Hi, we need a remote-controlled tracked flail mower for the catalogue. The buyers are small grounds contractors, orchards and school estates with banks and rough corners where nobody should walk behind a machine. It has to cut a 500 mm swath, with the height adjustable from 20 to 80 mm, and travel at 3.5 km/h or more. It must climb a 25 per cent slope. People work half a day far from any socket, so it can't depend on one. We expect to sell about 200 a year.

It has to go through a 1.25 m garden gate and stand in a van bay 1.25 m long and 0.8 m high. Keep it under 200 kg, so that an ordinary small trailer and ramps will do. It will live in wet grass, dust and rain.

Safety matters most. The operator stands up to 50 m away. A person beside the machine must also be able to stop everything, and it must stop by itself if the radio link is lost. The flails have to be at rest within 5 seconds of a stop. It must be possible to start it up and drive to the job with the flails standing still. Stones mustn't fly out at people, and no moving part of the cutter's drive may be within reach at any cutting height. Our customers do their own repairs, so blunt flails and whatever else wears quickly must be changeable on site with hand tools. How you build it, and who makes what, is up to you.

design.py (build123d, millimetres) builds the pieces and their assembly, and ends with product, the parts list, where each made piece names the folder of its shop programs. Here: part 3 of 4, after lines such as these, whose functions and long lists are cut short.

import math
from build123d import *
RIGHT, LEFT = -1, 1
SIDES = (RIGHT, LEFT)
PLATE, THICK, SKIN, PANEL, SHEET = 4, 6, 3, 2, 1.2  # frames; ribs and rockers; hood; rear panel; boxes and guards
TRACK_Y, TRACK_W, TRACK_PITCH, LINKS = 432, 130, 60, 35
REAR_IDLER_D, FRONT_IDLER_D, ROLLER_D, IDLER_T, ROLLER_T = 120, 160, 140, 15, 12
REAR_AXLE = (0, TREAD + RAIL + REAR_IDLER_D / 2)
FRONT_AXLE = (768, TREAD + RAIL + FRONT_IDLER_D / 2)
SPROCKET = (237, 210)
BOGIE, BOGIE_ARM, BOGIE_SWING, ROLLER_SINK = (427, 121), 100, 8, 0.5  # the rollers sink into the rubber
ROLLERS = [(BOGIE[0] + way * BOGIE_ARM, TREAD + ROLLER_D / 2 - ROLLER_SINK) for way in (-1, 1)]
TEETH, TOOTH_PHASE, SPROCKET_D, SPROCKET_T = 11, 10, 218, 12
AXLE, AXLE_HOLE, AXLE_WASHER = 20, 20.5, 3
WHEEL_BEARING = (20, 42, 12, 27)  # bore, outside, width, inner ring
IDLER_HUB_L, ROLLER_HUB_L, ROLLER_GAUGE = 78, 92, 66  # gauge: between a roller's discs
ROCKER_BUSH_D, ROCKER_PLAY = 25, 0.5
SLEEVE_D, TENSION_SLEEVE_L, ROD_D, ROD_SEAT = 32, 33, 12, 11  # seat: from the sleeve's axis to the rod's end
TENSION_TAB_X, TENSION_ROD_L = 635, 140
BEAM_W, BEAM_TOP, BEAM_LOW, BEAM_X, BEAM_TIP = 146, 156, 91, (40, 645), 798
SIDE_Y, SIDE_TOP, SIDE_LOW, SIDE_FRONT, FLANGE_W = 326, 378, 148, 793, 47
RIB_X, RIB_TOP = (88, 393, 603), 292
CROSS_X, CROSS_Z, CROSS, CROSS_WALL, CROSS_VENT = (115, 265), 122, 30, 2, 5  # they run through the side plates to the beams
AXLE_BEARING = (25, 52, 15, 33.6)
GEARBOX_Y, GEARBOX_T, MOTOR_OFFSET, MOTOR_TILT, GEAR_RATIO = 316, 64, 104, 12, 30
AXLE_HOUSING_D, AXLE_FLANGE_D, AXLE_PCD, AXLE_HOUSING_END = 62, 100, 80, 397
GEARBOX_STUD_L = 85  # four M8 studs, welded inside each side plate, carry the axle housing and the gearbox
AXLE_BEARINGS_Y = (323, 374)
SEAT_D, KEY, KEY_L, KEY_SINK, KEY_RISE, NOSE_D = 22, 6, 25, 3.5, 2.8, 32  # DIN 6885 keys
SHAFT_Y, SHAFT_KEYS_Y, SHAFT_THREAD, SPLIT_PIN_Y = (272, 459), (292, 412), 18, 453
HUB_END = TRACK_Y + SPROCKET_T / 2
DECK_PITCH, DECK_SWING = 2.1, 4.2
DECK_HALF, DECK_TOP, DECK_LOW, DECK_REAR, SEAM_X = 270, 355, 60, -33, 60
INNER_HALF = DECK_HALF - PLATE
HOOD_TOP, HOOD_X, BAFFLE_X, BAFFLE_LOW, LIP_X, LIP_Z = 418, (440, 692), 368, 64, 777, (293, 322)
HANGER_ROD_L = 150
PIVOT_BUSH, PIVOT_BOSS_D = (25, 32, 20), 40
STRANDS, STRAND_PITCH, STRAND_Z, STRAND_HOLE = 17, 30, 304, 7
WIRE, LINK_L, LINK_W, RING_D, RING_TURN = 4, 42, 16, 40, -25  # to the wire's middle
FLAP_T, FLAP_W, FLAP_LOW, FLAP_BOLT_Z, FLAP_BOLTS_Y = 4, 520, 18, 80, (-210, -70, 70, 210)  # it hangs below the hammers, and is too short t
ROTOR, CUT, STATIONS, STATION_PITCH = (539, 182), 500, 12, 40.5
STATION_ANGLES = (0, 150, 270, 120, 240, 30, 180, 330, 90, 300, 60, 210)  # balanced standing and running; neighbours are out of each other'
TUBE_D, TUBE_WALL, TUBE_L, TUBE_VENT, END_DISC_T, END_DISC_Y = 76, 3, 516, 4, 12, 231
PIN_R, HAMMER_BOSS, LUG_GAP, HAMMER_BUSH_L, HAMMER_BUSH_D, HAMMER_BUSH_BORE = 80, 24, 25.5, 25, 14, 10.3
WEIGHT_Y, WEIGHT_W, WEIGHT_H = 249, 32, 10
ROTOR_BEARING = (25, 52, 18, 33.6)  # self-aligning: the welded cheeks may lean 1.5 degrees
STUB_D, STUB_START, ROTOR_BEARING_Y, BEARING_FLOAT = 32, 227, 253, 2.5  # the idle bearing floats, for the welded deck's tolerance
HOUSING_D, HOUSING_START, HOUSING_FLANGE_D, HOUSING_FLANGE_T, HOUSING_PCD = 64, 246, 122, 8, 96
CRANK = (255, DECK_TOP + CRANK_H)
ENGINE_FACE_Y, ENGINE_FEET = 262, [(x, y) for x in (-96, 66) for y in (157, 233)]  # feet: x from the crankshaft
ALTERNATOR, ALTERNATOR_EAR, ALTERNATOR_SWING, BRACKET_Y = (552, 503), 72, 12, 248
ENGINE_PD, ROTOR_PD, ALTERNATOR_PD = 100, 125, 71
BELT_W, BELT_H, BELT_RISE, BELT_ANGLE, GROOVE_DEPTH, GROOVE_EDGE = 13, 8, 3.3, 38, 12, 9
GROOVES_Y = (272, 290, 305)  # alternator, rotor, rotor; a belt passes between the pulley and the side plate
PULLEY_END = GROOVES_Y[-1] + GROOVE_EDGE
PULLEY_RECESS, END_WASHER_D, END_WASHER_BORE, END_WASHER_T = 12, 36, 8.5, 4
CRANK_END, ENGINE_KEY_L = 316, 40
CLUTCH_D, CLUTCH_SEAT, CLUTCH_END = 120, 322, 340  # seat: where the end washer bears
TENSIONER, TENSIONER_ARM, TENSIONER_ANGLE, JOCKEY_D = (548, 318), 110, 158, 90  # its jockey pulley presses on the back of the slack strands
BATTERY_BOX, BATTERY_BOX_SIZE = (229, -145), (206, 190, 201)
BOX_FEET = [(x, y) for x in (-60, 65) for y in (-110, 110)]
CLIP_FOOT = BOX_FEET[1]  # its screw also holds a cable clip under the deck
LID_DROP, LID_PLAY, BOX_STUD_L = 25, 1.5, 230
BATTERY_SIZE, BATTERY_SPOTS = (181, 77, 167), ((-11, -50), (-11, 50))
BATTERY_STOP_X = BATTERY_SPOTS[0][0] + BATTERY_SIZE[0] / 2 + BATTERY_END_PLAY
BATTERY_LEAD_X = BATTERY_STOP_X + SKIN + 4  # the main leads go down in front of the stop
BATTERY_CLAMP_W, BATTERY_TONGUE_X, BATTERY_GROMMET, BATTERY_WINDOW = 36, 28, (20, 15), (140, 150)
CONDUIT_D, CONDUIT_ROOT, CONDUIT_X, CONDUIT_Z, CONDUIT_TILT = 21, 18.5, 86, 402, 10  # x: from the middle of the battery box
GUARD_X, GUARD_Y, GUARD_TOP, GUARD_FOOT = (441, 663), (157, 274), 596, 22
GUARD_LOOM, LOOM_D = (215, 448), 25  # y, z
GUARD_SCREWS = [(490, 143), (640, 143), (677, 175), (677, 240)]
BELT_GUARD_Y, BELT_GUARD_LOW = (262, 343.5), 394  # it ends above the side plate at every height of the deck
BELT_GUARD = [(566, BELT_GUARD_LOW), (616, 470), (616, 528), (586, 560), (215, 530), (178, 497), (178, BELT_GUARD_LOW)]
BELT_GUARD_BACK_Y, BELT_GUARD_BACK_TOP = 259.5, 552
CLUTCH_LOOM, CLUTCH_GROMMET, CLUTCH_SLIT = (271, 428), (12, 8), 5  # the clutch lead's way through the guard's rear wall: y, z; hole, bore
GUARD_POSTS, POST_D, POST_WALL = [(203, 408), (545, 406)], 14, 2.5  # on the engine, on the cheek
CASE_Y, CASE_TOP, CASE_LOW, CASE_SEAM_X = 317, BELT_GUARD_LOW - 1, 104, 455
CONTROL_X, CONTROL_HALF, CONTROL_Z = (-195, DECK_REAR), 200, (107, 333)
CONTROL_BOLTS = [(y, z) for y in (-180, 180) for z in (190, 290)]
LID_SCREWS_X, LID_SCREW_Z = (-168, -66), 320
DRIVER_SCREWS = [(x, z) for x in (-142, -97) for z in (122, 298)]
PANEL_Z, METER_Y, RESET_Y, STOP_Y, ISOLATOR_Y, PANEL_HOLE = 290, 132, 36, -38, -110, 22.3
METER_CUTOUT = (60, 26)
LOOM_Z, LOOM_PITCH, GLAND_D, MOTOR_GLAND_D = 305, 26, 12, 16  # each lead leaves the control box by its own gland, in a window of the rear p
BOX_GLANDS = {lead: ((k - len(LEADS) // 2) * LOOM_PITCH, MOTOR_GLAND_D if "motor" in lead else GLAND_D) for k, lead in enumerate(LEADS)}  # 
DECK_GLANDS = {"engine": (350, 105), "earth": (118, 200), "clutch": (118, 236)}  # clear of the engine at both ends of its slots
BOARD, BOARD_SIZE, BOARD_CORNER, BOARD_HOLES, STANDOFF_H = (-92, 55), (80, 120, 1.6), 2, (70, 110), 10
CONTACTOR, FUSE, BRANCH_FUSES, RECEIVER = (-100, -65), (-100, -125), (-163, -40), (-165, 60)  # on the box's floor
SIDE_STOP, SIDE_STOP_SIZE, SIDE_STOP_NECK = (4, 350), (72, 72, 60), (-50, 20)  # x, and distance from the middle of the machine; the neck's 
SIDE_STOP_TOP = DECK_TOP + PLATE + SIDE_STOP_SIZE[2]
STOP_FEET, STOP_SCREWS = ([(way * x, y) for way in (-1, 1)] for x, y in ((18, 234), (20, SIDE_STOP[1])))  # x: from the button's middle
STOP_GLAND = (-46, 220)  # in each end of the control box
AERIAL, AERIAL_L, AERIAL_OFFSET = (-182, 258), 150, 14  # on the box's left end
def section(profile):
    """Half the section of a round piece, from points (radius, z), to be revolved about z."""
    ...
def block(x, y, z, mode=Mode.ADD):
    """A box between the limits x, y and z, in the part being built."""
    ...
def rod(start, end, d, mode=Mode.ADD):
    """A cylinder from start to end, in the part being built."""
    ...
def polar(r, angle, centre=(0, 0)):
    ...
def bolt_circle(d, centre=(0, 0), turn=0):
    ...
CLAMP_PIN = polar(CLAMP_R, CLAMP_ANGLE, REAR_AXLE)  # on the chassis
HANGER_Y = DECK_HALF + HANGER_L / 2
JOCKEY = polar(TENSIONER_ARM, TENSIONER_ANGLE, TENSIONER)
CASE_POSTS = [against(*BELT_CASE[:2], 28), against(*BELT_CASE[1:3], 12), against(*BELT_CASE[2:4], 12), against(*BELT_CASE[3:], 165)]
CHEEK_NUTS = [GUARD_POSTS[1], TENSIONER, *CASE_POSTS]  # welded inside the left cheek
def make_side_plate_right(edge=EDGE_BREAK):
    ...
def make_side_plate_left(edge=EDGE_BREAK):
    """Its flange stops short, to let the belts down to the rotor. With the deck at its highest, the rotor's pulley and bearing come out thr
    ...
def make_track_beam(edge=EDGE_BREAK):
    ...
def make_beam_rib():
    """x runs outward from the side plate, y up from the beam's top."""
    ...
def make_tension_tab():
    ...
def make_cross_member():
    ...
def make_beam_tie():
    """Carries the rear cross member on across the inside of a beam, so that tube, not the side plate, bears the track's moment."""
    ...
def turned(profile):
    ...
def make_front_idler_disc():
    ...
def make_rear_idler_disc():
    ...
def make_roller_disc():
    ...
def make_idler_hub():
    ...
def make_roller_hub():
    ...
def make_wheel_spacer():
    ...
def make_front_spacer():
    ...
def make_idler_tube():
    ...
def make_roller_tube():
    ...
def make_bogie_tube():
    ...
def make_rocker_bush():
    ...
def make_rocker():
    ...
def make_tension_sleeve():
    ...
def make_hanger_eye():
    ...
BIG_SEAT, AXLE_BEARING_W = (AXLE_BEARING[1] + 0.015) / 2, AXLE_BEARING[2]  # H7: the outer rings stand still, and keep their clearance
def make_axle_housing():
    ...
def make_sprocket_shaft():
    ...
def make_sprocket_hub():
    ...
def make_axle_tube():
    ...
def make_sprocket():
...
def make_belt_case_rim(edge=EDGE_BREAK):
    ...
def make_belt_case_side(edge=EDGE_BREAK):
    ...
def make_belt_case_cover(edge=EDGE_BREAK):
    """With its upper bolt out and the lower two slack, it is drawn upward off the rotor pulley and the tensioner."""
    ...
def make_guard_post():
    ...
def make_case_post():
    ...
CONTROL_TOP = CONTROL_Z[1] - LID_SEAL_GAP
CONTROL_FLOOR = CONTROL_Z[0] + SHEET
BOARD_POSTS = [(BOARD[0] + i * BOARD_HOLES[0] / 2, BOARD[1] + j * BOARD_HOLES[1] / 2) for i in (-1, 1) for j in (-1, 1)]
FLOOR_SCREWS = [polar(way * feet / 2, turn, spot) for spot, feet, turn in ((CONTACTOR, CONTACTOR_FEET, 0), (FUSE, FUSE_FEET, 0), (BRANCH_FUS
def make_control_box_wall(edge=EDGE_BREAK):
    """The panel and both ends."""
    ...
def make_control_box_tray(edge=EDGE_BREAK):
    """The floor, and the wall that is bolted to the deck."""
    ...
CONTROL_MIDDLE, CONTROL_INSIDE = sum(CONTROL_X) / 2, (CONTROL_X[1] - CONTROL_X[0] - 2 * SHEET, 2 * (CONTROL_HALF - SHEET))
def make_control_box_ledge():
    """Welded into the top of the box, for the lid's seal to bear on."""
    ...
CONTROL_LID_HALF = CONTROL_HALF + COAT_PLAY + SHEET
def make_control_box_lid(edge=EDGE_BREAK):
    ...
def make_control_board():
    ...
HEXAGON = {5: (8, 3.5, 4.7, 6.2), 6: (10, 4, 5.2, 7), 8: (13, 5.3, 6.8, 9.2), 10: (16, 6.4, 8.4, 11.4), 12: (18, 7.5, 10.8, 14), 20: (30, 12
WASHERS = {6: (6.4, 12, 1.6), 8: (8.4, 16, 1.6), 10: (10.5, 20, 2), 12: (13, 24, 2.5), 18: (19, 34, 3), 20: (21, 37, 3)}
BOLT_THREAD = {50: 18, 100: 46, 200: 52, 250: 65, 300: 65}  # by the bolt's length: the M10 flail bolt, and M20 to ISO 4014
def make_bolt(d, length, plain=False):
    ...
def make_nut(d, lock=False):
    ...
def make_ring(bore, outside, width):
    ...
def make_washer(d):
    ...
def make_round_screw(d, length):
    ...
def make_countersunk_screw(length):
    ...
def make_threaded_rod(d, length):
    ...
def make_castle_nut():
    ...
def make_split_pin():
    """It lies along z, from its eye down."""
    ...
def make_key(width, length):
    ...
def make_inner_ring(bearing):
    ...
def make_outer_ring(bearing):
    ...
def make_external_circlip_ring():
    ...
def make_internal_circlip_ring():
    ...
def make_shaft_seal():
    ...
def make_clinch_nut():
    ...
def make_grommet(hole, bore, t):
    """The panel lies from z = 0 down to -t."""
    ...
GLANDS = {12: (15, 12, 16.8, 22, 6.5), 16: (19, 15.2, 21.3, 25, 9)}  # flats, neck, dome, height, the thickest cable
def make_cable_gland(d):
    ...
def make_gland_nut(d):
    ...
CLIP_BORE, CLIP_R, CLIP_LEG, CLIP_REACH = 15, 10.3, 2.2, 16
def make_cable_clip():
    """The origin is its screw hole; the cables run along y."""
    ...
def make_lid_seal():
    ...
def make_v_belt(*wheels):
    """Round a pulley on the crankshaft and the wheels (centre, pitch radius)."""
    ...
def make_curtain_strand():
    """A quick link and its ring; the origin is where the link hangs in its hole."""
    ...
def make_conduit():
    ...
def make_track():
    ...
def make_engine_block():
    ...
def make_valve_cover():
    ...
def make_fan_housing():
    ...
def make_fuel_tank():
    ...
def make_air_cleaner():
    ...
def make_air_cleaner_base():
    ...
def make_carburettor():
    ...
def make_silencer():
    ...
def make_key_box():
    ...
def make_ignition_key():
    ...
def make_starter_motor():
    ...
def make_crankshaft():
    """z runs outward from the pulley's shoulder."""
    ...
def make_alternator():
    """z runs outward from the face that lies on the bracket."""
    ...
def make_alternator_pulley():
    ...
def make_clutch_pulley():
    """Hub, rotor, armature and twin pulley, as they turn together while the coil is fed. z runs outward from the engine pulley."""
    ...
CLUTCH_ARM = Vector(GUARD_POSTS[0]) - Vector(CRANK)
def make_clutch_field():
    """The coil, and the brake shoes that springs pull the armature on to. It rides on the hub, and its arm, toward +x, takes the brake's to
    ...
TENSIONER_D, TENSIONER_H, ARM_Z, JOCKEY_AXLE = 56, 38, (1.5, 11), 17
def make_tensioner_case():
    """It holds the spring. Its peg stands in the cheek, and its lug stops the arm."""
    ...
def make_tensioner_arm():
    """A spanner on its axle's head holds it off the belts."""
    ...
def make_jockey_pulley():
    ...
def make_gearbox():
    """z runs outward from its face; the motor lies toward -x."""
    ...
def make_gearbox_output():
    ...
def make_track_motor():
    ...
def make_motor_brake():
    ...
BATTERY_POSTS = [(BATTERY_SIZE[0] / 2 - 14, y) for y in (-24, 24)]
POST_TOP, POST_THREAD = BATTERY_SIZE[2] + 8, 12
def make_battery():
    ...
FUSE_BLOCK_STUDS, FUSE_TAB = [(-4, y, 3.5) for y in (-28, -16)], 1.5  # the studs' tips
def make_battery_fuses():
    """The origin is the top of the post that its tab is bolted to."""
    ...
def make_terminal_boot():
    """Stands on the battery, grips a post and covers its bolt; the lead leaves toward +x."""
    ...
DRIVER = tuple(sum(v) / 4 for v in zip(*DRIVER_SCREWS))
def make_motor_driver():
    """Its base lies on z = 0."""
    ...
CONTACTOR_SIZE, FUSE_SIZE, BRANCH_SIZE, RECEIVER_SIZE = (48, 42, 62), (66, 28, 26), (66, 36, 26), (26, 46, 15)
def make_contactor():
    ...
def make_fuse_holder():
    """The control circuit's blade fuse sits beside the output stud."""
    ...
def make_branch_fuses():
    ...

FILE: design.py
def make_aerial():
    """The origin is where its stud enters the wall; the whip stands toward -y."""
    with BuildPart() as aerial:
        revolve(section([(0, -8), (GLAND_D / 2, -8), (GLAND_D / 2, 0), (9, 0), (9, AERIAL_OFFSET + 8, 4), (0, AERIAL_OFFSET + 8)]), Axis.Z)
        add(Location((0, 0, AERIAL_OFFSET), (90, 0, 0)) * turned([(0, 0), (5, 0), (5, 30), (3.5, AERIAL_L, 3), (0, AERIAL_L)]))
    return aerial.part


def make_receiver():
    with BuildPart() as receiver:
        Box(*RECEIVER_SIZE, align=(Align.CENTER, Align.CENTER, Align.MIN))
        fillet(receiver.edges().filter_by(Axis.Z), 3)
    return receiver.part


def make_voltmeter():
    with BuildPart() as meter:
        with BuildSketch():
            RectangleRounded(METER_CUTOUT[0] + 6, METER_CUTOUT[1] + 5, 2)
        extrude(amount=2.5)
        Box(METER_CUTOUT[0] - 0.4, METER_CUTOUT[1] - 0.4, 20, align=(Align.CENTER, Align.CENTER, Align.MAX))
        with Locations((0, 0, -SHEET)):
            Box(METER_CUTOUT[0] + 1, 8, 3, align=(Align.CENTER, Align.CENTER, Align.MAX))  # snap barbs
        with Locations((0, 0, 2.5)):
            Box(METER_CUTOUT[0] - 8, METER_CUTOUT[1] - 8, 1, mode=Mode.SUBTRACT)
    return meter.part


SWITCH_D, SWITCH_NECK = 22, 13  # M22 x 1.5, for a 22.3 panel hole


def make_switch_nut():
    with BuildPart() as nut:
        add(make_ring(SWITCH_D, 29, 6))
        with Locations((0, 0, 3)), PolarLocations(14.5, 12):
            Cylinder(1.4, 6, mode=Mode.SUBTRACT)
    return nut.part


def make_stop_body():
    return turned([(0, -SWITCH_NECK), (SWITCH_D / 2, -SWITCH_NECK), (SWITCH_D / 2, 0), (14.75, 0), (14.75, 11, 1.2), (9.2, 11), (9.2, 5.2), (0, 5.2)])


def make_stop_head():
    with BuildPart() as head:
        revolve(section([(0, 10.2), (9, 10.2), (9, 20), (20, 20, 1.5), (20, 39, 6), (12, 39), (11.5, 38), (8, 38), (7.5, 39), (0, 39)]), Axis.Z)
        with Locations((0, 0, 30)), PolarLocations(21.5, 12):
            Cylinder(3, 24, mode=Mode.SUBTRACT)  # flutes, to twist it by
    return head.part


def make_stop_contacts():
    with BuildPart() as contacts:
        block((-15, 15), (-15, 15), (-SWITCH_NECK, -SWITCH_NECK - 6))
        block((-10, 10), (-19, 19), (-SWITCH_NECK - 6, -47))
    return contacts.part


def make_side_stop_box():
    """A closed box with the button's collar on top; its cable enters by the neck toward -x."""
    neck, height = SIDE_STOP_NECK
    with BuildPart() as box:
        Box(*SIDE_STOP_SIZE, align=(Align.CENTER, Align.CENTER, Align.MIN))
        fillet(box.edges().filter_by(Axis.Z), 6)
        add(Pos(0, 0, SIDE_STOP_SIZE[2]) * turned([(0, -1), (14.75, -1), (14.75, 11, 1.2), (9.2, 11), (9.2, 5.2), (0, 5.2)]))
        rod((-30, 0, height), (neck, 0, height), 14)
        for x, _ in STOP_SCREWS:
            rod((x, 0, 0), (x, 0, 10), 5, Mode.SUBTRACT)
    return box.part


def make_reset_button():
    return turned([(0, -36), (9, -36), (9, -SWITCH_NECK), (SWITCH_D / 2, -SWITCH_NECK), (SWITCH_D / 2, 0), (14.5, 0), (14.5, 8, 2), (10.5, 8), (10.5, 6), (10, 6), (10, 9, 1.5), (0, 9)])


# The isolator's contact block latches on to a barbed spigot behind the neck
SWITCH_SPIGOT = [(r, -SWITCH_NECK - depth) for r, depth in ((0, 0), (7.5, 0), (7.5, 5), (8.5, 5), (9.4, 3.5), (9, 3.5), (9, 0))]
SWITCH_SOCKET = [(0, -SWITCH_NECK), (0, -SWITCH_NECK - 5), *SWITCH_SPIGOT[3:]]
ISOLATOR_STUD = 11  # from the middle, both ways: each pole has an upper and a lower stud


def make_isolator_knob():
    with BuildPart() as knob:
        revolve(section([*SWITCH_SPIGOT, (SWITCH_D / 2, -SWITCH_NECK), (SWITCH_D / 2, 0), (21, 0), (21, 6), (17, 8), (16, 18, 3), (0, 18)]), Axis.Z)
        with BuildSketch(Plane.XY.offset(18)):
            SlotOverall(36, 11, rotation=90)
        extrude(amount=11)
    return knob.part


def make_isolator_block():
    with BuildPart() as contacts:
        block((-22, 22), (-22, 22), (-SWITCH_NECK, -52))
        fillet(contacts.edges().filter_by(Axis.Z), 5)
        revolve(section(SWITCH_SOCKET), Axis.Z, mode=Mode.SUBTRACT)
        for x, y in [(i * ISOLATOR_STUD, j * ISOLATOR_STUD) for i in (-1, 1) for j in (-1, 1)]:
            rod((x, y, -52), (x, y, -62), 8)
    return contacts.part


# Places

DECK = Pos(0, 0, REAR_AXLE[1]) * Rot(0, -DECK_PITCH, 0) * Pos(0, 0, -REAR_AXLE[1])
ENGINE = DECK * Pos(CRANK[0], 0, DECK_TOP)
BOX = DECK * Pos(*BATTERY_BOX, DECK_TOP)
CONDUIT = Pos(*on_battery_box((CONDUIT_X, BOX_Y)), CONDUIT_Z) * Rot(0, -CONDUIT_TILT, 0)  # on the deck
FLIP = Rot(180, 0, 0)
BEAM_HALF = BEAM_W / 2
ROCKER_U = BEAM_HALF + AXLE_WASHER  # from the track's middle to the rockers
WHEELS = [(s, spot, hub) for s in SIDES for spot, hub in ((REAR_AXLE, IDLER_HUB_L), (ROLLERS[0], ROLLER_HUB_L), (ROLLERS[1], ROLLER_HUB_L), (FRONT_AXLE, IDLER_HUB_L))]
ENDS = (1, -1)  # outboard, inboard
WEIGHTS = [(s, angle + way * 90) for s, angle in zip(SIDES, (STATION_ANGLES[0], STATION_ANGLES[-1])) for way in ENDS]
HAMMERS = [((k - (STATIONS - 1) / 2) * STATION_PITCH, angle) for k, angle in enumerate(STATION_ANGLES)]


def facing(spot, y, way, turn=0):
    """At (x, z) and y, with the piece's z toward way x y and its x raised by turn."""
    return Plane((spot[0], y, spot[1]), x_dir=(1, 0, 0), z_dir=(0, way, 0)).location * Rot(0, 0, -way * turn)


def outward(s, spot, y, turn=0):
    return facing(spot, s * y, s, turn)


def inward(s, spot, y):
    return facing(spot, s * y, -s)


def on_axle(s, spot, u, way, turn=0):
    """u outboard of the track's middle, facing outboard or, with way -1, inboard."""
    return facing(spot, s * (TRACK_Y + u), s * way, turn)


def lengthwise(x, y, z, way=1):
    """With the piece's z toward way x x, and its y up."""
    return Plane((x, y, z), x_dir=(0, way, 0), z_dir=(way, 0, 0)).location


def on_panel(y, depth=0, z=PANEL_Z):
    return DECK * lengthwise(CONTROL_X[0] + depth, y, z, -1)


def on_pin(y, angle, way=1):
    return DECK * facing(polar(PIN_R, angle, ROTOR), y, way, angle)

if __name__ == "__main__":
    beam, rib, tab, cross, boss, rocker = make_track_beam(), make_beam_rib(), make_tension_tab(), make_cross_member(), make_pivot_boss(), make_rocker()
    idler_hub, roller_hub, front_disc, rear_disc, roller_disc = make_idler_hub(), make_roller_hub(), make_front_idler_disc(), make_rear_idler_disc(), make_roller_disc()
    spacer, idler_tube, roller_tube, bogie_tube, rocker_bush = make_wheel_spacer(), make_idler_tube(), make_roller_tube(), make_bogie_tube(), make_rocker_bush()
    sleeve, hanger_eye, pivot_sleeve, pivot_bush, track = make_tension_sleeve(), make_hanger_eye(), make_pivot_sleeve(), make_ring(*PIVOT_BUSH), make_track()
    wheel_inner, wheel_outer, axle_inner, axle_outer, rotor_inner, rotor_outer = (ring(bearing) for bearing in (WHEEL_BEARING, AXLE_BEARING, ROTOR_BEARING) for ring in (make_inner_ring, make_outer_ring))
    axle_housing, shaft, sprocket_hub, sprocket, axle_tube, seal = make_axle_housing(), make_sprocket_shaft(), make_sprocket_hub(), make_sprocket(), make_axle_tube(), make_shaft_seal()
    gearbox, output, motor, brake, castle_nut, split_pin = make_gearbox(), make_gearbox_output(), make_track_motor(), make_motor_brake(), make_castle_nut(), make_split_pin()
    lug, hammer, hammer_bush, rotor_disc, end_washer = make_hammer_lug(), make_hammer(), make_hammer_bush(), make_rotor_disc(), make_end_washer()
    strand, post, battery, driver, switch_nut, clinch_nut = make_curtain_strand(), make_guard_post(), make_battery(), make_motor_driver(), make_switch_nut(), make_clinch_nut()
    rotor_belt, key, terminal_bolt, boot = make_v_belt((ROTOR, ROTOR_PD / 2), (JOCKEY, -JOCKEY_D / 2 - BELT_RISE)), make_key(KEY, KEY_L), make_bolt(5, 10), make_terminal_boot()
    tie, front_spacer, skid, weight, case_post, battery_fuses = make_beam_tie(), make_front_spacer(), make_skid(), make_balance_weight(), make_case_post(), make_battery_fuses()
    stop_bracket, side_stop, side_stop_head = make_stop_bracket(), make_side_stop_box(), make_stop_head()
    gland, gland_nut = ({d: make(d) for d in GLANDS} for make in (make_cable_gland, make_gland_nut))
    washer = {d: make_washer(d) for d in WASHERS}
    lock_nut = {d: make_nut(d, True) for d in HEXAGON}
    nut = {d: make_nut(d) for d in (8, 10, 12)}
    axle_bolt = {length: make_bolt(AXLE, length, True) for length in (100, 200, 250, 300)}
    m8 = {length: make_bolt(8, length) for length in (16, 20, 35, 50, 60, 90)}
    m5 = {length: make_round_screw(5, length) for length in (8, 12)}
    hammer_bolt, flap_bolt, foot_screw, board_screw = make_bolt(10, 50, True), make_bolt(6, 20), make_round_screw(6, 16), make_round_screw(3, 6)
    gearbox_stud, housing_screw, standoff = make_threaded_rod(8, GEARBOX_STUD_L), make_countersunk_screw(20), make_ring(3, 4.2, STANDOFF_H)
    tension_rod, hanger_rod, skid_screw = make_threaded_rod(ROD_D, TENSION_ROD_L), make_threaded_rod(ROD_D, HANGER_ROD_L), make_round_screw(8, 20)
    tensioners = [s * (TRACK_Y + end * (BEAM_HALF + TENSION_SLEEVE_L / 2)) for s in SIDES for end in ENDS]
    gearbox_bolts = [(s, spot) for s in SIDES for spot in bolt_circle(AXLE_PCD, SPROCKET, -MOTOR_TILT)]
    housing_bolts = [(s, spot) for s in SIDES for spot in bolt_circle(HOUSING_PCD, ROTOR)]
    ears = [(ALTERNATOR[0], ALTERNATOR[1] + way * ALTERNATOR_EAR) for way in (-1, 1)]
    posts = [(spot[0] + x, spot[1] + y, SHEET + POST_TOP) for spot in BATTERY_SPOTS for x, y in BATTERY_POSTS]
    keyed = Pos(SEAT_D / 2 - KEY_SINK, 0, 0) * Rot(0, 90, 0)
    thrust = ROCKER_U + THICK + ROCKER_PLAY
    skid_bolts = [(s, (ROTOR[0] + x, z)) for s in SIDES for x, z in SKID_HOLES]
    lead_glands, motor_glands = ([y for y, d in BOX_GLANDS.values() if d == size] for size in (GLAND_D, MOTOR_GLAND_D))
    front_axle_half = BEAM_HALF + TENSION_SLEEVE_L + AXLE_WASHER
    on_cheek = DECK * outward(LEFT, TENSIONER, DECK_HALF, TENSIONER_ANGLE)

    assembly = Compound(children=[
        facing((0, 0), -SIDE_Y, -1) * make_side_plate_right(),  # Side plate right-1
        facing((0, 0), SIDE_Y, -1) * make_side_plate_left(),  # Side plate left-1
        *[facing((x, CROSS_Z), 0, -1) * cross for x in CROSS_X],  # Cross member
        *[Pos(0, s * TRACK_Y, 0) * beam for s in SIDES],  # Track beam
        *[facing((CROSS_X[0], CROSS_Z), s * TRACK_Y, -1) * tie for s in SIDES],  # Beam tie
        *[lengthwise(x, s * (SIDE_Y + PLATE), BEAM_TOP, s) * rib for s in SIDES for x in RIB_X],  # Beam rib
        *[lengthwise(TENSION_TAB_X + THICK / 2, s * (TRACK_Y + end * BEAM_HALF), FRONT_AXLE[1], s * end) * tab for s in SIDES for end in ENDS],  # Tension tab

        *[on_axle(s, spot, 0, 1) * idler_hub for s in SIDES for spot in (REAR_AXLE, FRONT_AXLE)],  # Idler hub
        *[on_axle(s, REAR_AXLE, 0, 1) * rear_disc for s in SIDES],  # Rear idler disc
        *[on_axle(s, FRONT_AXLE, 0, 1) * front_disc for s in SIDES],  # Front idler disc
        *[on_axle(s, spot, 0, 1) * roller_hub for s in SIDES for spot in ROLLERS],  # Roller hub
        *[on_axle(s, spot, end * (ROLLER_GAUGE / 2 + ROLLER_T), -end) * roller_disc for s in SIDES for spot in ROLLERS for end in ENDS],  # Roller disc
        *[on_axle(s, spot, end * hub / 2, -end) * wheel_outer for s, spot, hub in WHEELS for end in ENDS],  # Wheel bearing outer ring
        *[on_axle(s, spot, end * hub / 2, -end) * wheel_inner for s, spot, hub in WHEELS for end in ENDS],  # Wheel bearing inner ring
        *[on_axle(s, spot, end * hub / 2, end) * spacer for s, spot, hub in WHEELS if spot != FRONT_AXLE for end in ENDS],  # Wheel spacer
        *[on_axle(s, FRONT_AXLE, end * IDLER_HUB_L / 2, end) * front_spacer for s in SIDES for end in ENDS],  # Front spacer
        *[on_axle(s, FRONT_AXLE, end * (BEAM_HALF - PLATE), -end) * washer[AXLE] for s in SIDES for end in ENDS],  # Slot washer
        *[on_axle(s, spot, WHEEL_BEARING[2] - IDLER_HUB_L / 2, 1) * idler_tube for s in SIDES for spot in (REAR_AXLE, FRONT_AXLE)],  # Idler tube
        *[on_axle(s, spot, WHEEL_BEARING[2] - ROLLER_HUB_L / 2, 1) * roller_tube for s in SIDES for spot in ROLLERS],  # Roller tube

        *[facing(BOGIE, s * (TRACK_Y + end * (ROCKER_U + THICK / 2)), -1) * rocker for s in SIDES for end in ENDS],  # Rocker
        *[on_axle(s, BOGIE, end * BEAM_HALF, end) * rocker_bush for s in SIDES for end in ENDS],  # Rocker bush
        *[on_axle(s, BOGIE, PLATE - BEAM_HALF, 1) * bogie_tube for s in SIDES],  # Bogie tube
        *[on_axle(s, BOGIE, end * thrust, end) * washer[AXLE] for s in SIDES for end in ENDS],  # Bogie washer
        *[on_axle(s, BOGIE, thrust + AXLE_WASHER, 1, 30) * axle_bolt[200] for s in SIDES],  # Bogie bolt
        *[on_axle(s, BOGIE, -thrust - AXLE_WASHER, -1) * lock_nut[AXLE] for s in SIDES],  # Bogie nut
        *[on_axle(s, spot, end * (ROCKER_U + THICK), end) * washer[AXLE] for s in SIDES for spot in ROLLERS for end in ENDS],  # Roller washer
        *[on_axle(s, spot, -ROCKER_U - THICK - AXLE_WASHER, -1) * axle_bolt[200] for s in SIDES for spot in ROLLERS],  # Roller bolt
        *[on_axle(s, spot, ROCKER_U + THICK + AXLE_WASHER, 1) * lock_nut[AXLE] for s in SIDES for spot in ROLLERS],  # Roller nut

        *[on_axle(s, FRONT_AXLE, end * BEAM_HALF, end, 180) * sleeve for s in SIDES for end in ENDS],  # Tension sleeve
        *[lengthwise(FRONT_AXLE[0] - ROD_SEAT, y, FRONT_AXLE[1]) * tension_rod for y in tensioners],  # Tension screw
        *[lengthwise(TENSION_TAB_X + THICK, y, FRONT_AXLE[1]) * nut[ROD_D] for y in tensioners],  # Tension nut
        *[on_axle(s, FRONT_AXLE, end * (BEAM_HALF + TENSION_SLEEVE_L), end) * washer[AXLE] for s in SIDES for end in ENDS],  # Front axle washer
        *[facing(FRONT_AXLE, s * TRACK_Y + front_axle_half, LEFT) * axle_bolt[250] for s in SIDES],  # Front axle bolt
        *[facing(FRONT_AXLE, s * TRACK_Y - front_axle_half, RIGHT) * lock_nut[AXLE] for s in SIDES],  # Front axle nut

        *[outward(s, REAR_AXLE, PIVOT_START) * pivot_sleeve for s in SIDES],  # Pivot sleeve
        *[place * washer[AXLE] for s in SIDES for place in (on_axle(s, REAR_AXLE, BEAM_HALF, 1), inward(s, REAR_AXLE, PIVOT_START))],  # Rear axle washer
        *[on_axle(s, REAR_AXLE, BEAM_HALF + AXLE_WASHER, 1) * axle_bolt[300] for s in SIDES],  # Rear axle bolt
        *[inward(s, REAR_AXLE, PIVOT_START - AXLE_WASHER) * lock_nut[AXLE] for s in SIDES],  # Rear axle nut
        *[facing((0, 0), s * TRACK_Y, -1) * track for s in SIDES],  # Track

        *[facing(SPROCKET, s * TRACK_Y, -1, TOOTH_PHASE) * sprocket for s in SIDES],  # Sprocket
        *[outward(s, SPROCKET, GEARBOX_Y) * sprocket_hub for s in SIDES],  # Sprocket hub
        *[outward(s, SPROCKET, GEARBOX_Y) * shaft for s in SIDES],  # Sprocket shaft
        *[outward(s, SPROCKET, y) * keyed * key for s in SIDES for y in SHAFT_KEYS_Y],  # Shaft key
        *[outward(s, SPROCKET, GEARBOX_Y, -MOTOR_TILT) * axle_housing for s in SIDES],  # Axle housing
        *[outward(s, SPROCKET, y) * axle_outer for s in SIDES for y in AXLE_BEARINGS_Y],  # Axle bearing outer ring
        *[outward(s, SPROCKET, y) * axle_inner for s in SIDES for y in AXLE_BEARINGS_Y],  # Axle bearing inner ring
        *[outward(s, SPROCKET, AXLE_BEARINGS_Y[0] + AXLE_BEARING_W) * axle_tube for s in SIDES],  # Axle tube
        *[outward(s, SPROCKET, AXLE_HOUSING_END - 7.5) * seal for s in SIDES],  # Shaft seal
        *[outward(s, SPROCKET, HUB_END) * washer[SHAFT_THREAD] for s in SIDES],  # Sprocket washer
        *[outward(s, SPROCKET, HUB_END + AXLE_WASHER) * castle_nut for s in SIDES],  # Castle nut
        *[outward(s, SPROCKET, SPLIT_PIN_Y) * Rot(0, 90, 0) * Pos(0, 0, 15) * Rot(0, 0, 90) * split_pin for s in SIDES],  # Split pin
        *[outward(s, SPROCKET, GEARBOX_Y, -MOTOR_TILT) * gearbox for s in SIDES],  # Gearbox
        *[outward(s, SPROCKET, GEARBOX_Y) * output for s in SIDES],  # Gearbox output
        *[outward(s, SPROCKET, GEARBOX_Y, -MOTOR_TILT) * motor for s in SIDES],  # Track motor
        *[outward(s, SPROCKET, GEARBOX_Y, -MOTOR_TILT) * brake for s in SIDES],  # Motor brake
        *[outward(s, spot, SIDE_Y) * gearbox_stud for s, spot in gearbox_bolts],  # Gearbox stud
        *[inward(s, spot, GEARBOX_Y - GEARBOX_T) * lock_nut[8] for s, spot in gearbox_bolts],  # Gearbox nut

        DECK * facing((0, 0), PLATE / 2 - DECK_HALF, -1) * make_cheek_right(),  # Cheek right-1
        DECK * facing((0, 0), DECK_HALF - PLATE / 2, -1) * make_cheek_left(),  # Cheek left-1
        DECK * make_hood(),  # Hood-1
        DECK * Pos(0, 0, DECK_TOP) * make_engine_plate(),  # Engine plate-1
        DECK * make_rear_panel(),  # Rear panel-1
        DECK * facing(ALTERNATOR, BRACKET_Y + THICK / 2, -1) * make_alternator_bracket(),  # Alternator bracket-1
        *[outward(s, REAR_AXLE, DECK_HALF - PIVOT_L) * boss for s in SIDES],  # Pivot boss
        *[outward(s, REAR_AXLE, DECK_HALF - PIVOT_L) * pivot_bush for s in SIDES],  # Pivot bush
        *[outward(s, CLAMP_PIN, DECK_HALF, 90) * hanger_eye for s in SIDES],  # Hanger eye
        *[Pos(CLAMP_PIN[0], s * HANGER_Y, CLAMP_PIN[1] + ROD_SEAT) * FLIP * hanger_rod for s in SIDES],  # Height screw
        *[Pos(CLAMP_PIN[0], s * HANGER_Y, SIDE_TOP) * washer[ROD_D] for s in SIDES],  # Height washer
        *[Pos(CLAMP_PIN[0], s * HANGER_Y, SIDE_TOP + WASHERS[ROD_D][2]) * lock_nut[ROD_D] for s in SIDES],  # Height nut
        *[inward(s, CLAMP_PIN, INNER_HALF) * axle_bolt[100] for s in SIDES],  # Clamp bolt
        *[outward(s, CLAMP_PIN, SIDE_Y + PLATE) * washer[AXLE] for s in SIDES],  # Clamp washer
        *[outward(s, CLAMP_PIN, SIDE_Y + PLATE + AXLE_WASHER) * lock_nut[AXLE] for s in SIDES],  # Clamp nut
        *[DECK * Pos(LIP_X - SKIN / 2, (k - STRANDS // 2) * STRAND_PITCH, STRAND_Z - (STRAND_HOLE - WIRE) / 2 + 0.2) * strand for k in range(STRANDS)],  # Curtain strand
        DECK * lengthwise(BAFFLE_X, 0, FLAP_BOLT_Z, -1) * make_flap(),  # Flap-1
        DECK * lengthwise(BAFFLE_X - FLAP_T, 0, FLAP_BOLT_Z, -1) * make_flap_strip(),  # Flap strip-1
        *[DECK * lengthwise(BAFFLE_X + SKIN, y, FLAP_BOLT_Z) * flap_bolt for y in FLAP_BOLTS_Y],  # Flap bolt
        *[DECK * lengthwise(BAFFLE_X - FLAP_T - PANEL, y, FLAP_BOLT_Z, -1) * lock_nut[6] for y in FLAP_BOLTS_Y],  # Flap nut
        *[DECK * outward(s, (ROTOR[0], 0), INNER_HALF - SKIN, 90 + 90 * s) * skid for s in SIDES],  # Skid
        *[DECK * inward(s, spot, INNER_HALF - SKIN) * skid_screw for s, spot in skid_bolts],  # Skid screw
        *[DECK * outward(s, spot, DECK_HALF) * lock_nut[8] for s, spot in skid_bolts],  # Skid nut

        DECK * facing(ROTOR, 0, 1) * make_rotor_tube(),  # Rotor tube-1
        *[DECK * outward(s, ROTOR, END_DISC_Y) * rotor_disc for s in SIDES],  # Rotor disc
        DECK * outward(RIGHT, ROTOR, STUB_START) * make_idle_stub(),  # Idle stub-1
        DECK * outward(LEFT, ROTOR, STUB_START) * make_drive_stub(),  # Drive stub-1
        *[DECK * facing(ROTOR, y + s * (LUG_GAP + THICK) / 2, 1, angle) * lug for y, angle in HAMMERS for s in SIDES],  # Hammer lug
        *[DECK * outward(s, ROTOR, WEIGHT_Y, angle) * weight for s, angle in WEIGHTS],  # Balance weight
        *[on_pin(y, angle) * hammer for y, angle in HAMMERS],  # Hammer
        *[on_pin(y - HAMMER_BUSH_L / 2, angle) * hammer_bush for y, angle in HAMMERS],  # Hammer bush
        *[on_pin(y - math.copysign(LUG_GAP / 2 + THICK, y), angle, -math.copysign(1, y)) * hammer_bolt for y, angle in HAMMERS],  # Hammer bolt
        *[on_pin(y + math.copysign(LUG_GAP / 2 + THICK, y), angle, math.copysign(1, y)) * lock_nut[10] for y, angle in HAMMERS],  # Hammer nut
        DECK * outward(RIGHT, ROTOR, HOUSING_START) * make_idle_housing(),  # Idle housing-1
        DECK * outward(LEFT, ROTOR, HOUSING_START) * make_drive_housing(),  # Drive housing-1
        *[DECK * outward(s, ROTOR, ROTOR_BEARING_Y) * rotor_outer for s in SIDES],  # Rotor bearing outer ring
        *[DECK * outward(s, ROTOR, ROTOR_BEARING_Y) * rotor_inner for s in SIDES],  # Rotor bearing inner ring
        DECK * inward(LEFT, ROTOR, ROTOR_BEARING_Y) * make_internal_circlip_ring(),  # Bore circlip-1
        DECK * outward(RIGHT, ROTOR, BEARING_END) * make_external_circlip_ring(),  # Shaft circlip-1
        *[DECK * outward(s, spot, HOUSING_END) * housing_screw for s, spot in housing_bolts],  # Housing screw
        *[DECK * inward(s, spot, INNER_HALF) * nut[8] for s, spot in housing_bolts],  # Housing nut
        DECK * outward(LEFT, ROTOR, STUB_KEY_Y) * keyed * key,  # Rotor key-1
        DECK * outward(LEFT, ROTOR, BEARING_END) * make_rotor_pulley(),  # Rotor pulley-1
        DECK * outward(LEFT, CRANK, ENGINE_PULLEY_START) * make_engine_pulley(),  # Engine pulley-1
        DECK * outward(LEFT, CRANK, CLUTCH_START) * make_clutch_pulley(),  # Clutch pulley-1
        DECK * outward(LEFT, CRANK, CLUTCH_START, Vector(1, 0).get_signed_angle(CLUTCH_ARM, Vector(0, 0, 1))) * make_clutch_field(),  # Clutch field-1
        *[DECK * outward(LEFT, spot, y) * end_washer for spot, y in ((ROTOR, PULLEY_END - PULLEY_RECESS), (CRANK, CLUTCH_SEAT))],  # End washer
        DECK * outward(LEFT, ROTOR, PULLEY_END - PULLEY_RECESS + END_WASHER_T) * m8[20],  # End bolt-1
        DECK * outward(LEFT, CRANK, CLUTCH_SEAT + END_WASHER_T) * m8[35],  # Clutch bolt-1
        on_cheek * make_tensioner_case(),  # Belt tensioner case-1
        on_cheek * make_tensioner_arm(),  # Belt tensioner arm-1
        DECK * outward(LEFT, JOCKEY, DECK_HALF) * make_jockey_pulley(),  # Jockey pulley-1
        on_cheek * Pos(0, 0, TENSIONER_H) * m8[50],  # Belt tensioner bolt-1
        *[DECK * facing((0, 0), y, -1) * rotor_belt for y in GROOVES_Y[1:]],  # Rotor belt
        DECK * facing((0, 0), GROOVES_Y[0], -1) * make_v_belt((ALTERNATOR, ALTERNATOR_PD / 2)),  # Alternator belt-1

        ENGINE * make_engine_block(),  # Engine block-1
        ENGINE * make_valve_cover(),  # Valve cover-1
        ENGINE * make_fan_housing(),  # Fan housing-1
        ENGINE * make_fuel_tank(),  # Fuel tank-1
        ENGINE * make_air_cleaner(),  # Air cleaner-1
        ENGINE * make_air_cleaner_base(),  # Air cleaner base-1
        ENGINE * make_carburettor(),  # Carburettor-1
        ENGINE * make_silencer(),  # Silencer-1
        ENGINE * make_key_box(),  # Key box-1
        ENGINE * make_ignition_key(),  # Ignition key-1
        ENGINE * make_starter_motor(),  # Starter motor-1
        DECK * outward(LEFT, CRANK, ENGINE_PULLEY_START) * make_crankshaft(),  # Crankshaft-1
        DECK * outward(LEFT, CRANK, (ENGINE_PULLEY_START + CRANK_END) / 2) * Pos(ENGINE_SHAFT / 2 - 3, 0, 0) * Rot(0, 90, 0) * make_key(ENGINE_KEY, ENGINE_KEY_L),  # Engine key-1
        *[ENGINE * Pos(x, y, -PLATE) * FLIP * washer[8] for x, y in ENGINE_FEET],  # Engine washer
        *[ENGINE * Pos(x, y, -PLATE - WASHERS[8][2]) * FLIP * m8[35] for x, y in ENGINE_FEET],  # Engine bolt
        *[ENGINE * Pos(x, y, 15) * lock_nut[8] for x, y in ENGINE_FEET],  # Engine nut
        DECK * outward(LEFT, ALTERNATOR, BRACKET_Y) * make_alternator(),  # Alternator-1
        DECK * outward(LEFT, ALTERNATOR, BRACKET_Y) * make_alternator_pulley(),  # Alternator pulley-1
        *[DECK * outward(LEFT, ear, BRACKET_Y + THICK) * washer[8] for ear in ears],  # Alternator washer
        *[DECK * outward(LEFT, ear, BRACKET_Y + THICK + WASHERS[8][2]) * m8[20] for ear in ears],  # Alternator bolt

        DECK * make_alternator_hood(),  # Alternator hood-1
        DECK * make_alternator_grille(),  # Alternator grille-1
        DECK * lengthwise(GUARD_X[0], *GUARD_LOOM, -1) * make_grommet(LOOM_D, 19, SHEET),  # Guard grommet-1
        *[DECK * Pos(x, y, HOOD_TOP + SHEET) * m5[12] for x, y in GUARD_SCREWS],  # Guard screw
        *[DECK * Pos(x, y, HOOD_TOP - SKIN) * FLIP * lock_nut[5] for x, y in GUARD_SCREWS],  # Guard nut
        DECK * facing((0, 0), BELT_GUARD_BACK_Y + SHEET, -1) * make_belt_guard_back(),  # Belt guard back-1
        DECK * make_belt_guard_rim(),  # Belt guard rim-1
        DECK * lengthwise(BELT_GUARD[-1][0], *CLUTCH_LOOM, -1) * make_grommet(*CLUTCH_GROMMET, SHEET),  # Clutch grommet-1
        DECK * facing((0, 0), BELT_GUARD_Y[1] + SHEET, -1) * make_belt_guard_face(),  # Belt guard face-1
        *[DECK * outward(LEFT, spot, DECK_HALF) * post for spot in GUARD_POSTS],  # Guard post
        *[DECK * outward(LEFT, spot, BELT_GUARD_Y[1] + SHEET) * m8[90] for spot in GUARD_POSTS],  # Post bolt
        DECK * make_belt_case_rim(),  # Belt case rim-1
        DECK * facing((0, 0), CASE_Y + SHEET, -1) * make_belt_case_side(),  # Belt case side-1
        DECK * facing((0, 0), CASE_Y + SHEET, -1) * make_belt_case_cover(),  # Belt case cover-1
        *[DECK * outward(LEFT, spot, DECK_HALF) * case_post for spot in CASE_POSTS],  # Case post
        *[DECK * outward(LEFT, spot, CASE_Y + SHEET) * m8[60] for spot in CASE_POSTS],  # Case bolt
        *[DECK * inward(LEFT, spot, INNER_HALF) * nut[8] for spot in CHEEK_NUTS],  # Post nut

        BOX * make_battery_floor(),  # Battery floor-1
        BOX * make_battery_wall_front(),  # Battery wall front-1
        BOX * Rot(0, 0, 180) * make_battery_wall_rear(),  # Battery wall rear-1
        BOX * Pos(0, 0, SHEET) * nut[10],  # Weld nut-1
        BOX * lengthwise(BATTERY_STOP_X, 0, SHEET) * make_battery_stop(),  # Battery stop-1
        BOX * Pos(0, 0, SHEET + 0.5) * FLIP * make_threaded_rod(10, BOX_STUD_L),  # Lid stud-1
        *[BOX * Pos(x, y, SHEET) * battery for x, y in BATTERY_SPOTS],  # Battery
        BOX * Pos(posts[3]) * battery_fuses,  # Battery fuses-1
        BOX * Pos(posts[1]) * battery_fuses,  # Link fuses-1
        *[BOX * Pos(x, y, z + FUSE_TAB * (k % 2)) * terminal_bolt for k, (x, y, z) in enumerate(posts)],  # Terminal bolt
        *[BOX * Pos(x, y, SHEET + BATTERY_SIZE[2]) * Rot(0, 0, 180 * (k % 2)) * boot for k, (x, y, _) in enumerate(posts)],  # Terminal boot
        BOX * Pos(0, 0, SHEET + BATTERY_SIZE[2]) * make_battery_clamp(),  # Battery clamp-1
        BOX * Pos(0, 0, SHEET + BATTERY_SIZE[2] + SKIN) * lock_nut[10],  # Battery nut-1
        BOX * Pos(0, 0, BOX_H) * FLIP * lock_nut[10],  # Lid seat nut-1
        BOX * Pos(0, 0, BOX_H) * make_battery_lid(),  # Battery lid-1
        BOX * Pos(0, 0, BOX_H + SHEET) * washer[10],  # Lid washer-1
        BOX * Pos(0, 0, BOX_H + SHEET + WASHERS[10][2]) * nut[10],  # Lid nut-1
        *[BOX * Pos(x, y, SHEET) * foot_screw for x, y in BOX_FEET],  # Foot screw
        BOX * Pos(*CLIP_FOOT, -PLATE) * FLIP * Rot(0, 0, 90) * make_cable_clip(),  # Cable clip-1
        *[BOX * Pos(*foot, -PLATE - CLIP_LEG * (foot == CLIP_FOOT)) * FLIP * lock_nut[6] for foot in BOX_FEET],  # Foot nut
        BOX * Pos(BATTERY_LEAD_X, 0, SHEET) * make_grommet(*BATTERY_GROMMET, SHEET),  # Battery grommet-1
        *[DECK * Pos(x, y, DECK_TOP) * gland[GLAND_D] for x, y in DECK_GLANDS.values()],  # Cable gland
        DECK * CONDUIT * make_conduit(),  # Conduit-1

        DECK * make_control_box_wall(),  # Control box wall-1

        DECK * make_control_box_tray(),  # Control box tray-1
        DECK * make_control_box_lid(),  # Control box lid-1
        DECK * Pos(CONTROL_MIDDLE, 0, CONTROL_TOP) * make_control_box_ledge(),  # Control box ledge-1
        DECK * Pos(CONTROL_MIDDLE, 0, CONTROL_Z[1]) * make_lid_seal(),  # Lid seal-1
        *[DECK * lengthwise(DECK_REAR + PANEL, y, z) * m8[16] for y, z in CONTROL_BOLTS],  # Box bolt
        *[DECK * lengthwise(DECK_REAR - SHEET, y, z, -1) * lock_nut[8] for y, z in CONTROL_BOLTS],  # Box nut
        *[DECK * inward(s, (x, LID_SCREW_Z), CONTROL_HALF - SHEET) * clinch_nut for s in SIDES for x in LID_SCREWS_X],  # Clinch nut
        *[DECK * outward(s, (x, LID_SCREW_Z), CONTROL_LID_HALF) * m5[8] for s in SIDES for x in LID_SCREWS_X],  # Lid screw
        *[DECK * inward(s, DRIVER, CONTROL_HALF - SHEET) * driver for s in SIDES],  # Motor driver
        *[DECK * outward(s, spot, CONTROL_HALF) * m5[8] for s in SIDES for spot in DRIVER_SCREWS],  # Driver screw
        *[DECK * lengthwise(DECK_REAR, y, LOOM_Z) * gland[GLAND_D] for y in lead_glands],  # Lead gland
        *[DECK * lengthwise(DECK_REAR - SHEET, y, LOOM_Z, -1) * gland_nut[GLAND_D] for y in lead_glands],  # Lead gland nut
        *[DECK * lengthwise(DECK_REAR, y, LOOM_Z) * gland[MOTOR_GLAND_D] for y in motor_glands],  # Motor gland
        *[DECK * lengthwise(DECK_REAR - SHEET, y, LOOM_Z, -1) * gland_nut[MOTOR_GLAND_D] for y in motor_glands],  # Motor gland nut
        DECK * outward(LEFT, AERIAL, CONTROL_HALF) * make_aerial(),  # Aerial-1
        DECK * inward(LEFT, AERIAL, CONTROL_HALF - SHEET) * gland_nut[GLAND_D],  # Aerial nut-1
        *[DECK * Pos(x, y, CONTROL_Z[0]) * standoff for x, y in BOARD_POSTS],  # Standoff
        DECK * Pos(*BOARD, CONTROL_Z[0] + STANDOFF_H) * make_control_board(),  # Control board-1
        *[DECK * Pos(x, y, CONTROL_Z[0] + STANDOFF_H + BOARD_SIZE[2]) * board_screw for x, y in BOARD_POSTS],  # Board screw
        DECK * Pos(*CONTACTOR, CONTROL_FLOOR) * make_contactor(),  # Contactor-1
        DECK * Pos(*FUSE, CONTROL_FLOOR) * make_fuse_holder(),  # Main fuse-1
        DECK * Pos(*BRANCH_FUSES, CONTROL_FLOOR) * Rot(0, 0, 90) * make_branch_fuses(),  # Driver fuses-1
        *[DECK * Pos(x, y, CONTROL_Z[0]) * FLIP * m5[12] for x, y in FLOOR_SCREWS],  # Floor screw
        DECK * Pos(*RECEIVER, CONTROL_FLOOR) * make_receiver(),  # Receiver-1
        on_panel(METER_Y, 0, PANEL_Z - 8) * make_voltmeter(),  # Voltmeter-1
        on_panel(RESET_Y) * make_reset_button(),  # Reset button-1
        on_panel(STOP_Y) * make_stop_body(),  # Stop button body-1
        on_panel(STOP_Y) * make_stop_head(),  # Stop button head-1
        on_panel(STOP_Y) * make_stop_contacts(),  # Stop button contacts-1
        on_panel(ISOLATOR_Y) * make_isolator_knob(),  # Isolator knob-1
        on_panel(ISOLATOR_Y) * make_isolator_block(),  # Isolator contacts-1
        *[on_panel(y, SHEET + 6) * switch_nut for y in (RESET_Y, STOP_Y, ISOLATOR_Y)],  # Switch nut
        *[DECK * Pos(SIDE_STOP[0], 0, DECK_TOP) * Rot(0, 0, 90 - 90 * s) * stop_bracket for s in SIDES],  # Stop bracket
        *[DECK * Pos(SIDE_STOP[0] + x, s * y, DECK_TOP + PLATE) * foot_screw for s in SIDES for x, y in STOP_FEET],  # Bracket screw
        *[DECK * Pos(SIDE_STOP[0] + x, s * y, DECK_TOP - PANEL) * FLIP * lock_nut[6] for s in SIDES for x, y in STOP_FEET],  # Bracket nut
        *[DECK * Pos(SIDE_STOP[0], s * SIDE_STOP[1], DECK_TOP + PLATE) * side_stop for s in SIDES],  # Side stop box
        *[DECK * Pos(SIDE_STOP[0], s * SIDE_STOP[1], SIDE_STOP_TOP) * side_stop_head for s in SIDES],  # Side stop head
        *[DECK * Pos(SIDE_STOP[0] + x, s * y, DECK_TOP) * FLIP * m5[12] for s in SIDES for x, y in STOP_SCREWS],  # Side stop screw
        *[DECK * outward(s, STOP_GLAND, CONTROL_HALF) * gland[GLAND_D] for s in SIDES],  # Stop gland
        *[DECK * inward(s, STOP_GLAND, CONTROL_HALF - SHEET) * gland_nut[GLAND_D] for s in SIDES],  # Stop gland nut
    ])

    def made(name, material, finish, **more):
        return {name: {"folder": name.lower().replace(" ", "_"), "material": material, "finish": finish, **more}}

    def standard(size, *names, finish="zinc steel"):
        return {name: {"bought": size, "finish": finish} for name in names}

    def unit(name, sold_as, material, finish, grams, **more):
        return {name: {"bought": sold_as, "material": material, "finish": finish, "grams": grams, **more}}

    def thread(male, d, pitch, start, end):
        return {"male": male, "d": d, "pitch": pitch, "from": list(start), "to": list(end)}

    def plain_bolt(name, d, length, finish, kind="hexagon bolt ISO4014"):
        pitch, grams = {10: 1.5, 20: 2.5}[d], round(0.00617 * d * d * (length + 1.5 * d))
        return unit(name, f"{kind} M{d}x{length}, class 10.9", "bolt steel 23MnB4", finish, grams, threads=[thread(True, d, pitch, (0, 0, BOLT_THREAD[length] - length), (0, 0, -length))])

    def each(name, count, index=0):
        """The index-th set of count copies."""
        return [f"{name}-{index * count + k + 1}" for k in range(count)]

    def one(names, index=0):
        """The index-th copy of each of the names."""
        return [f"{name}-{index + 1}" for name in names.split(", ")]

    def at(x, y, z):
        """A point of the deck."""
        return [round(v, 3) for v in (DECK * Pos(x, y, z)).position]

    def way(x, y, z):
        """A direction on the deck."""
        return [round(v, 6) for v in (Rot(0, -DECK_PITCH, 0) * Pos(x, y, z)).position]

    S235, S355, DC01, C45 = "mild steel S235", "structural steel S355", "steel DC01", "steel C45"
    YELLOW, BLACK, DARK = "#f5a800 paint", "black paint", "blackened steel"
    ENGINE_NAME = "four-stroke petrol motor 224 cc, 5.2 kW (7 hp) at 3600 rpm, electric start 12 V with its own charging coil, shaft 20 mm"
    MOTOR_NAME = f"brushless gear motor 24 V 550 W 3000 rpm with Hall sensors, gearbox {GEAR_RATIO}:1, spring brake"
    ALTERNATOR_NAME = "self-exciting alternator 28 V 40 A with regulator and pulley"
    STOP_NAME = "emergency stop button 22 mm, 40 mm head, twist release, 2 NC"
    SIDE_STOP_NAME = "emergency stop button, 40 mm head, twist release, 2 NC, in a sealed yellow box 72 x 72 x 60 with a cable gland and two M5 inserts in its base"
    ISOLATOR_NAME = "two-pole rotary battery isolator switch 48 V 100 A"
    CLUTCH_NAME = "electromagnetic clutch-brake 24 V 25 W, 30 N m, spring brake 7 N m, bore 20 mm, with twin A pulley 100 mm"
    TENSIONER_NAME = "rotary spring belt tensioner 14 N m, damped, arm 110 mm, with flat pulley 90 x 30 on sealed bearings"
    neck = [thread(True, SWITCH_D, 1.5, (0, 0, -SWITCH_NECK), (0, 0, -0.5))]

    pieces = {}
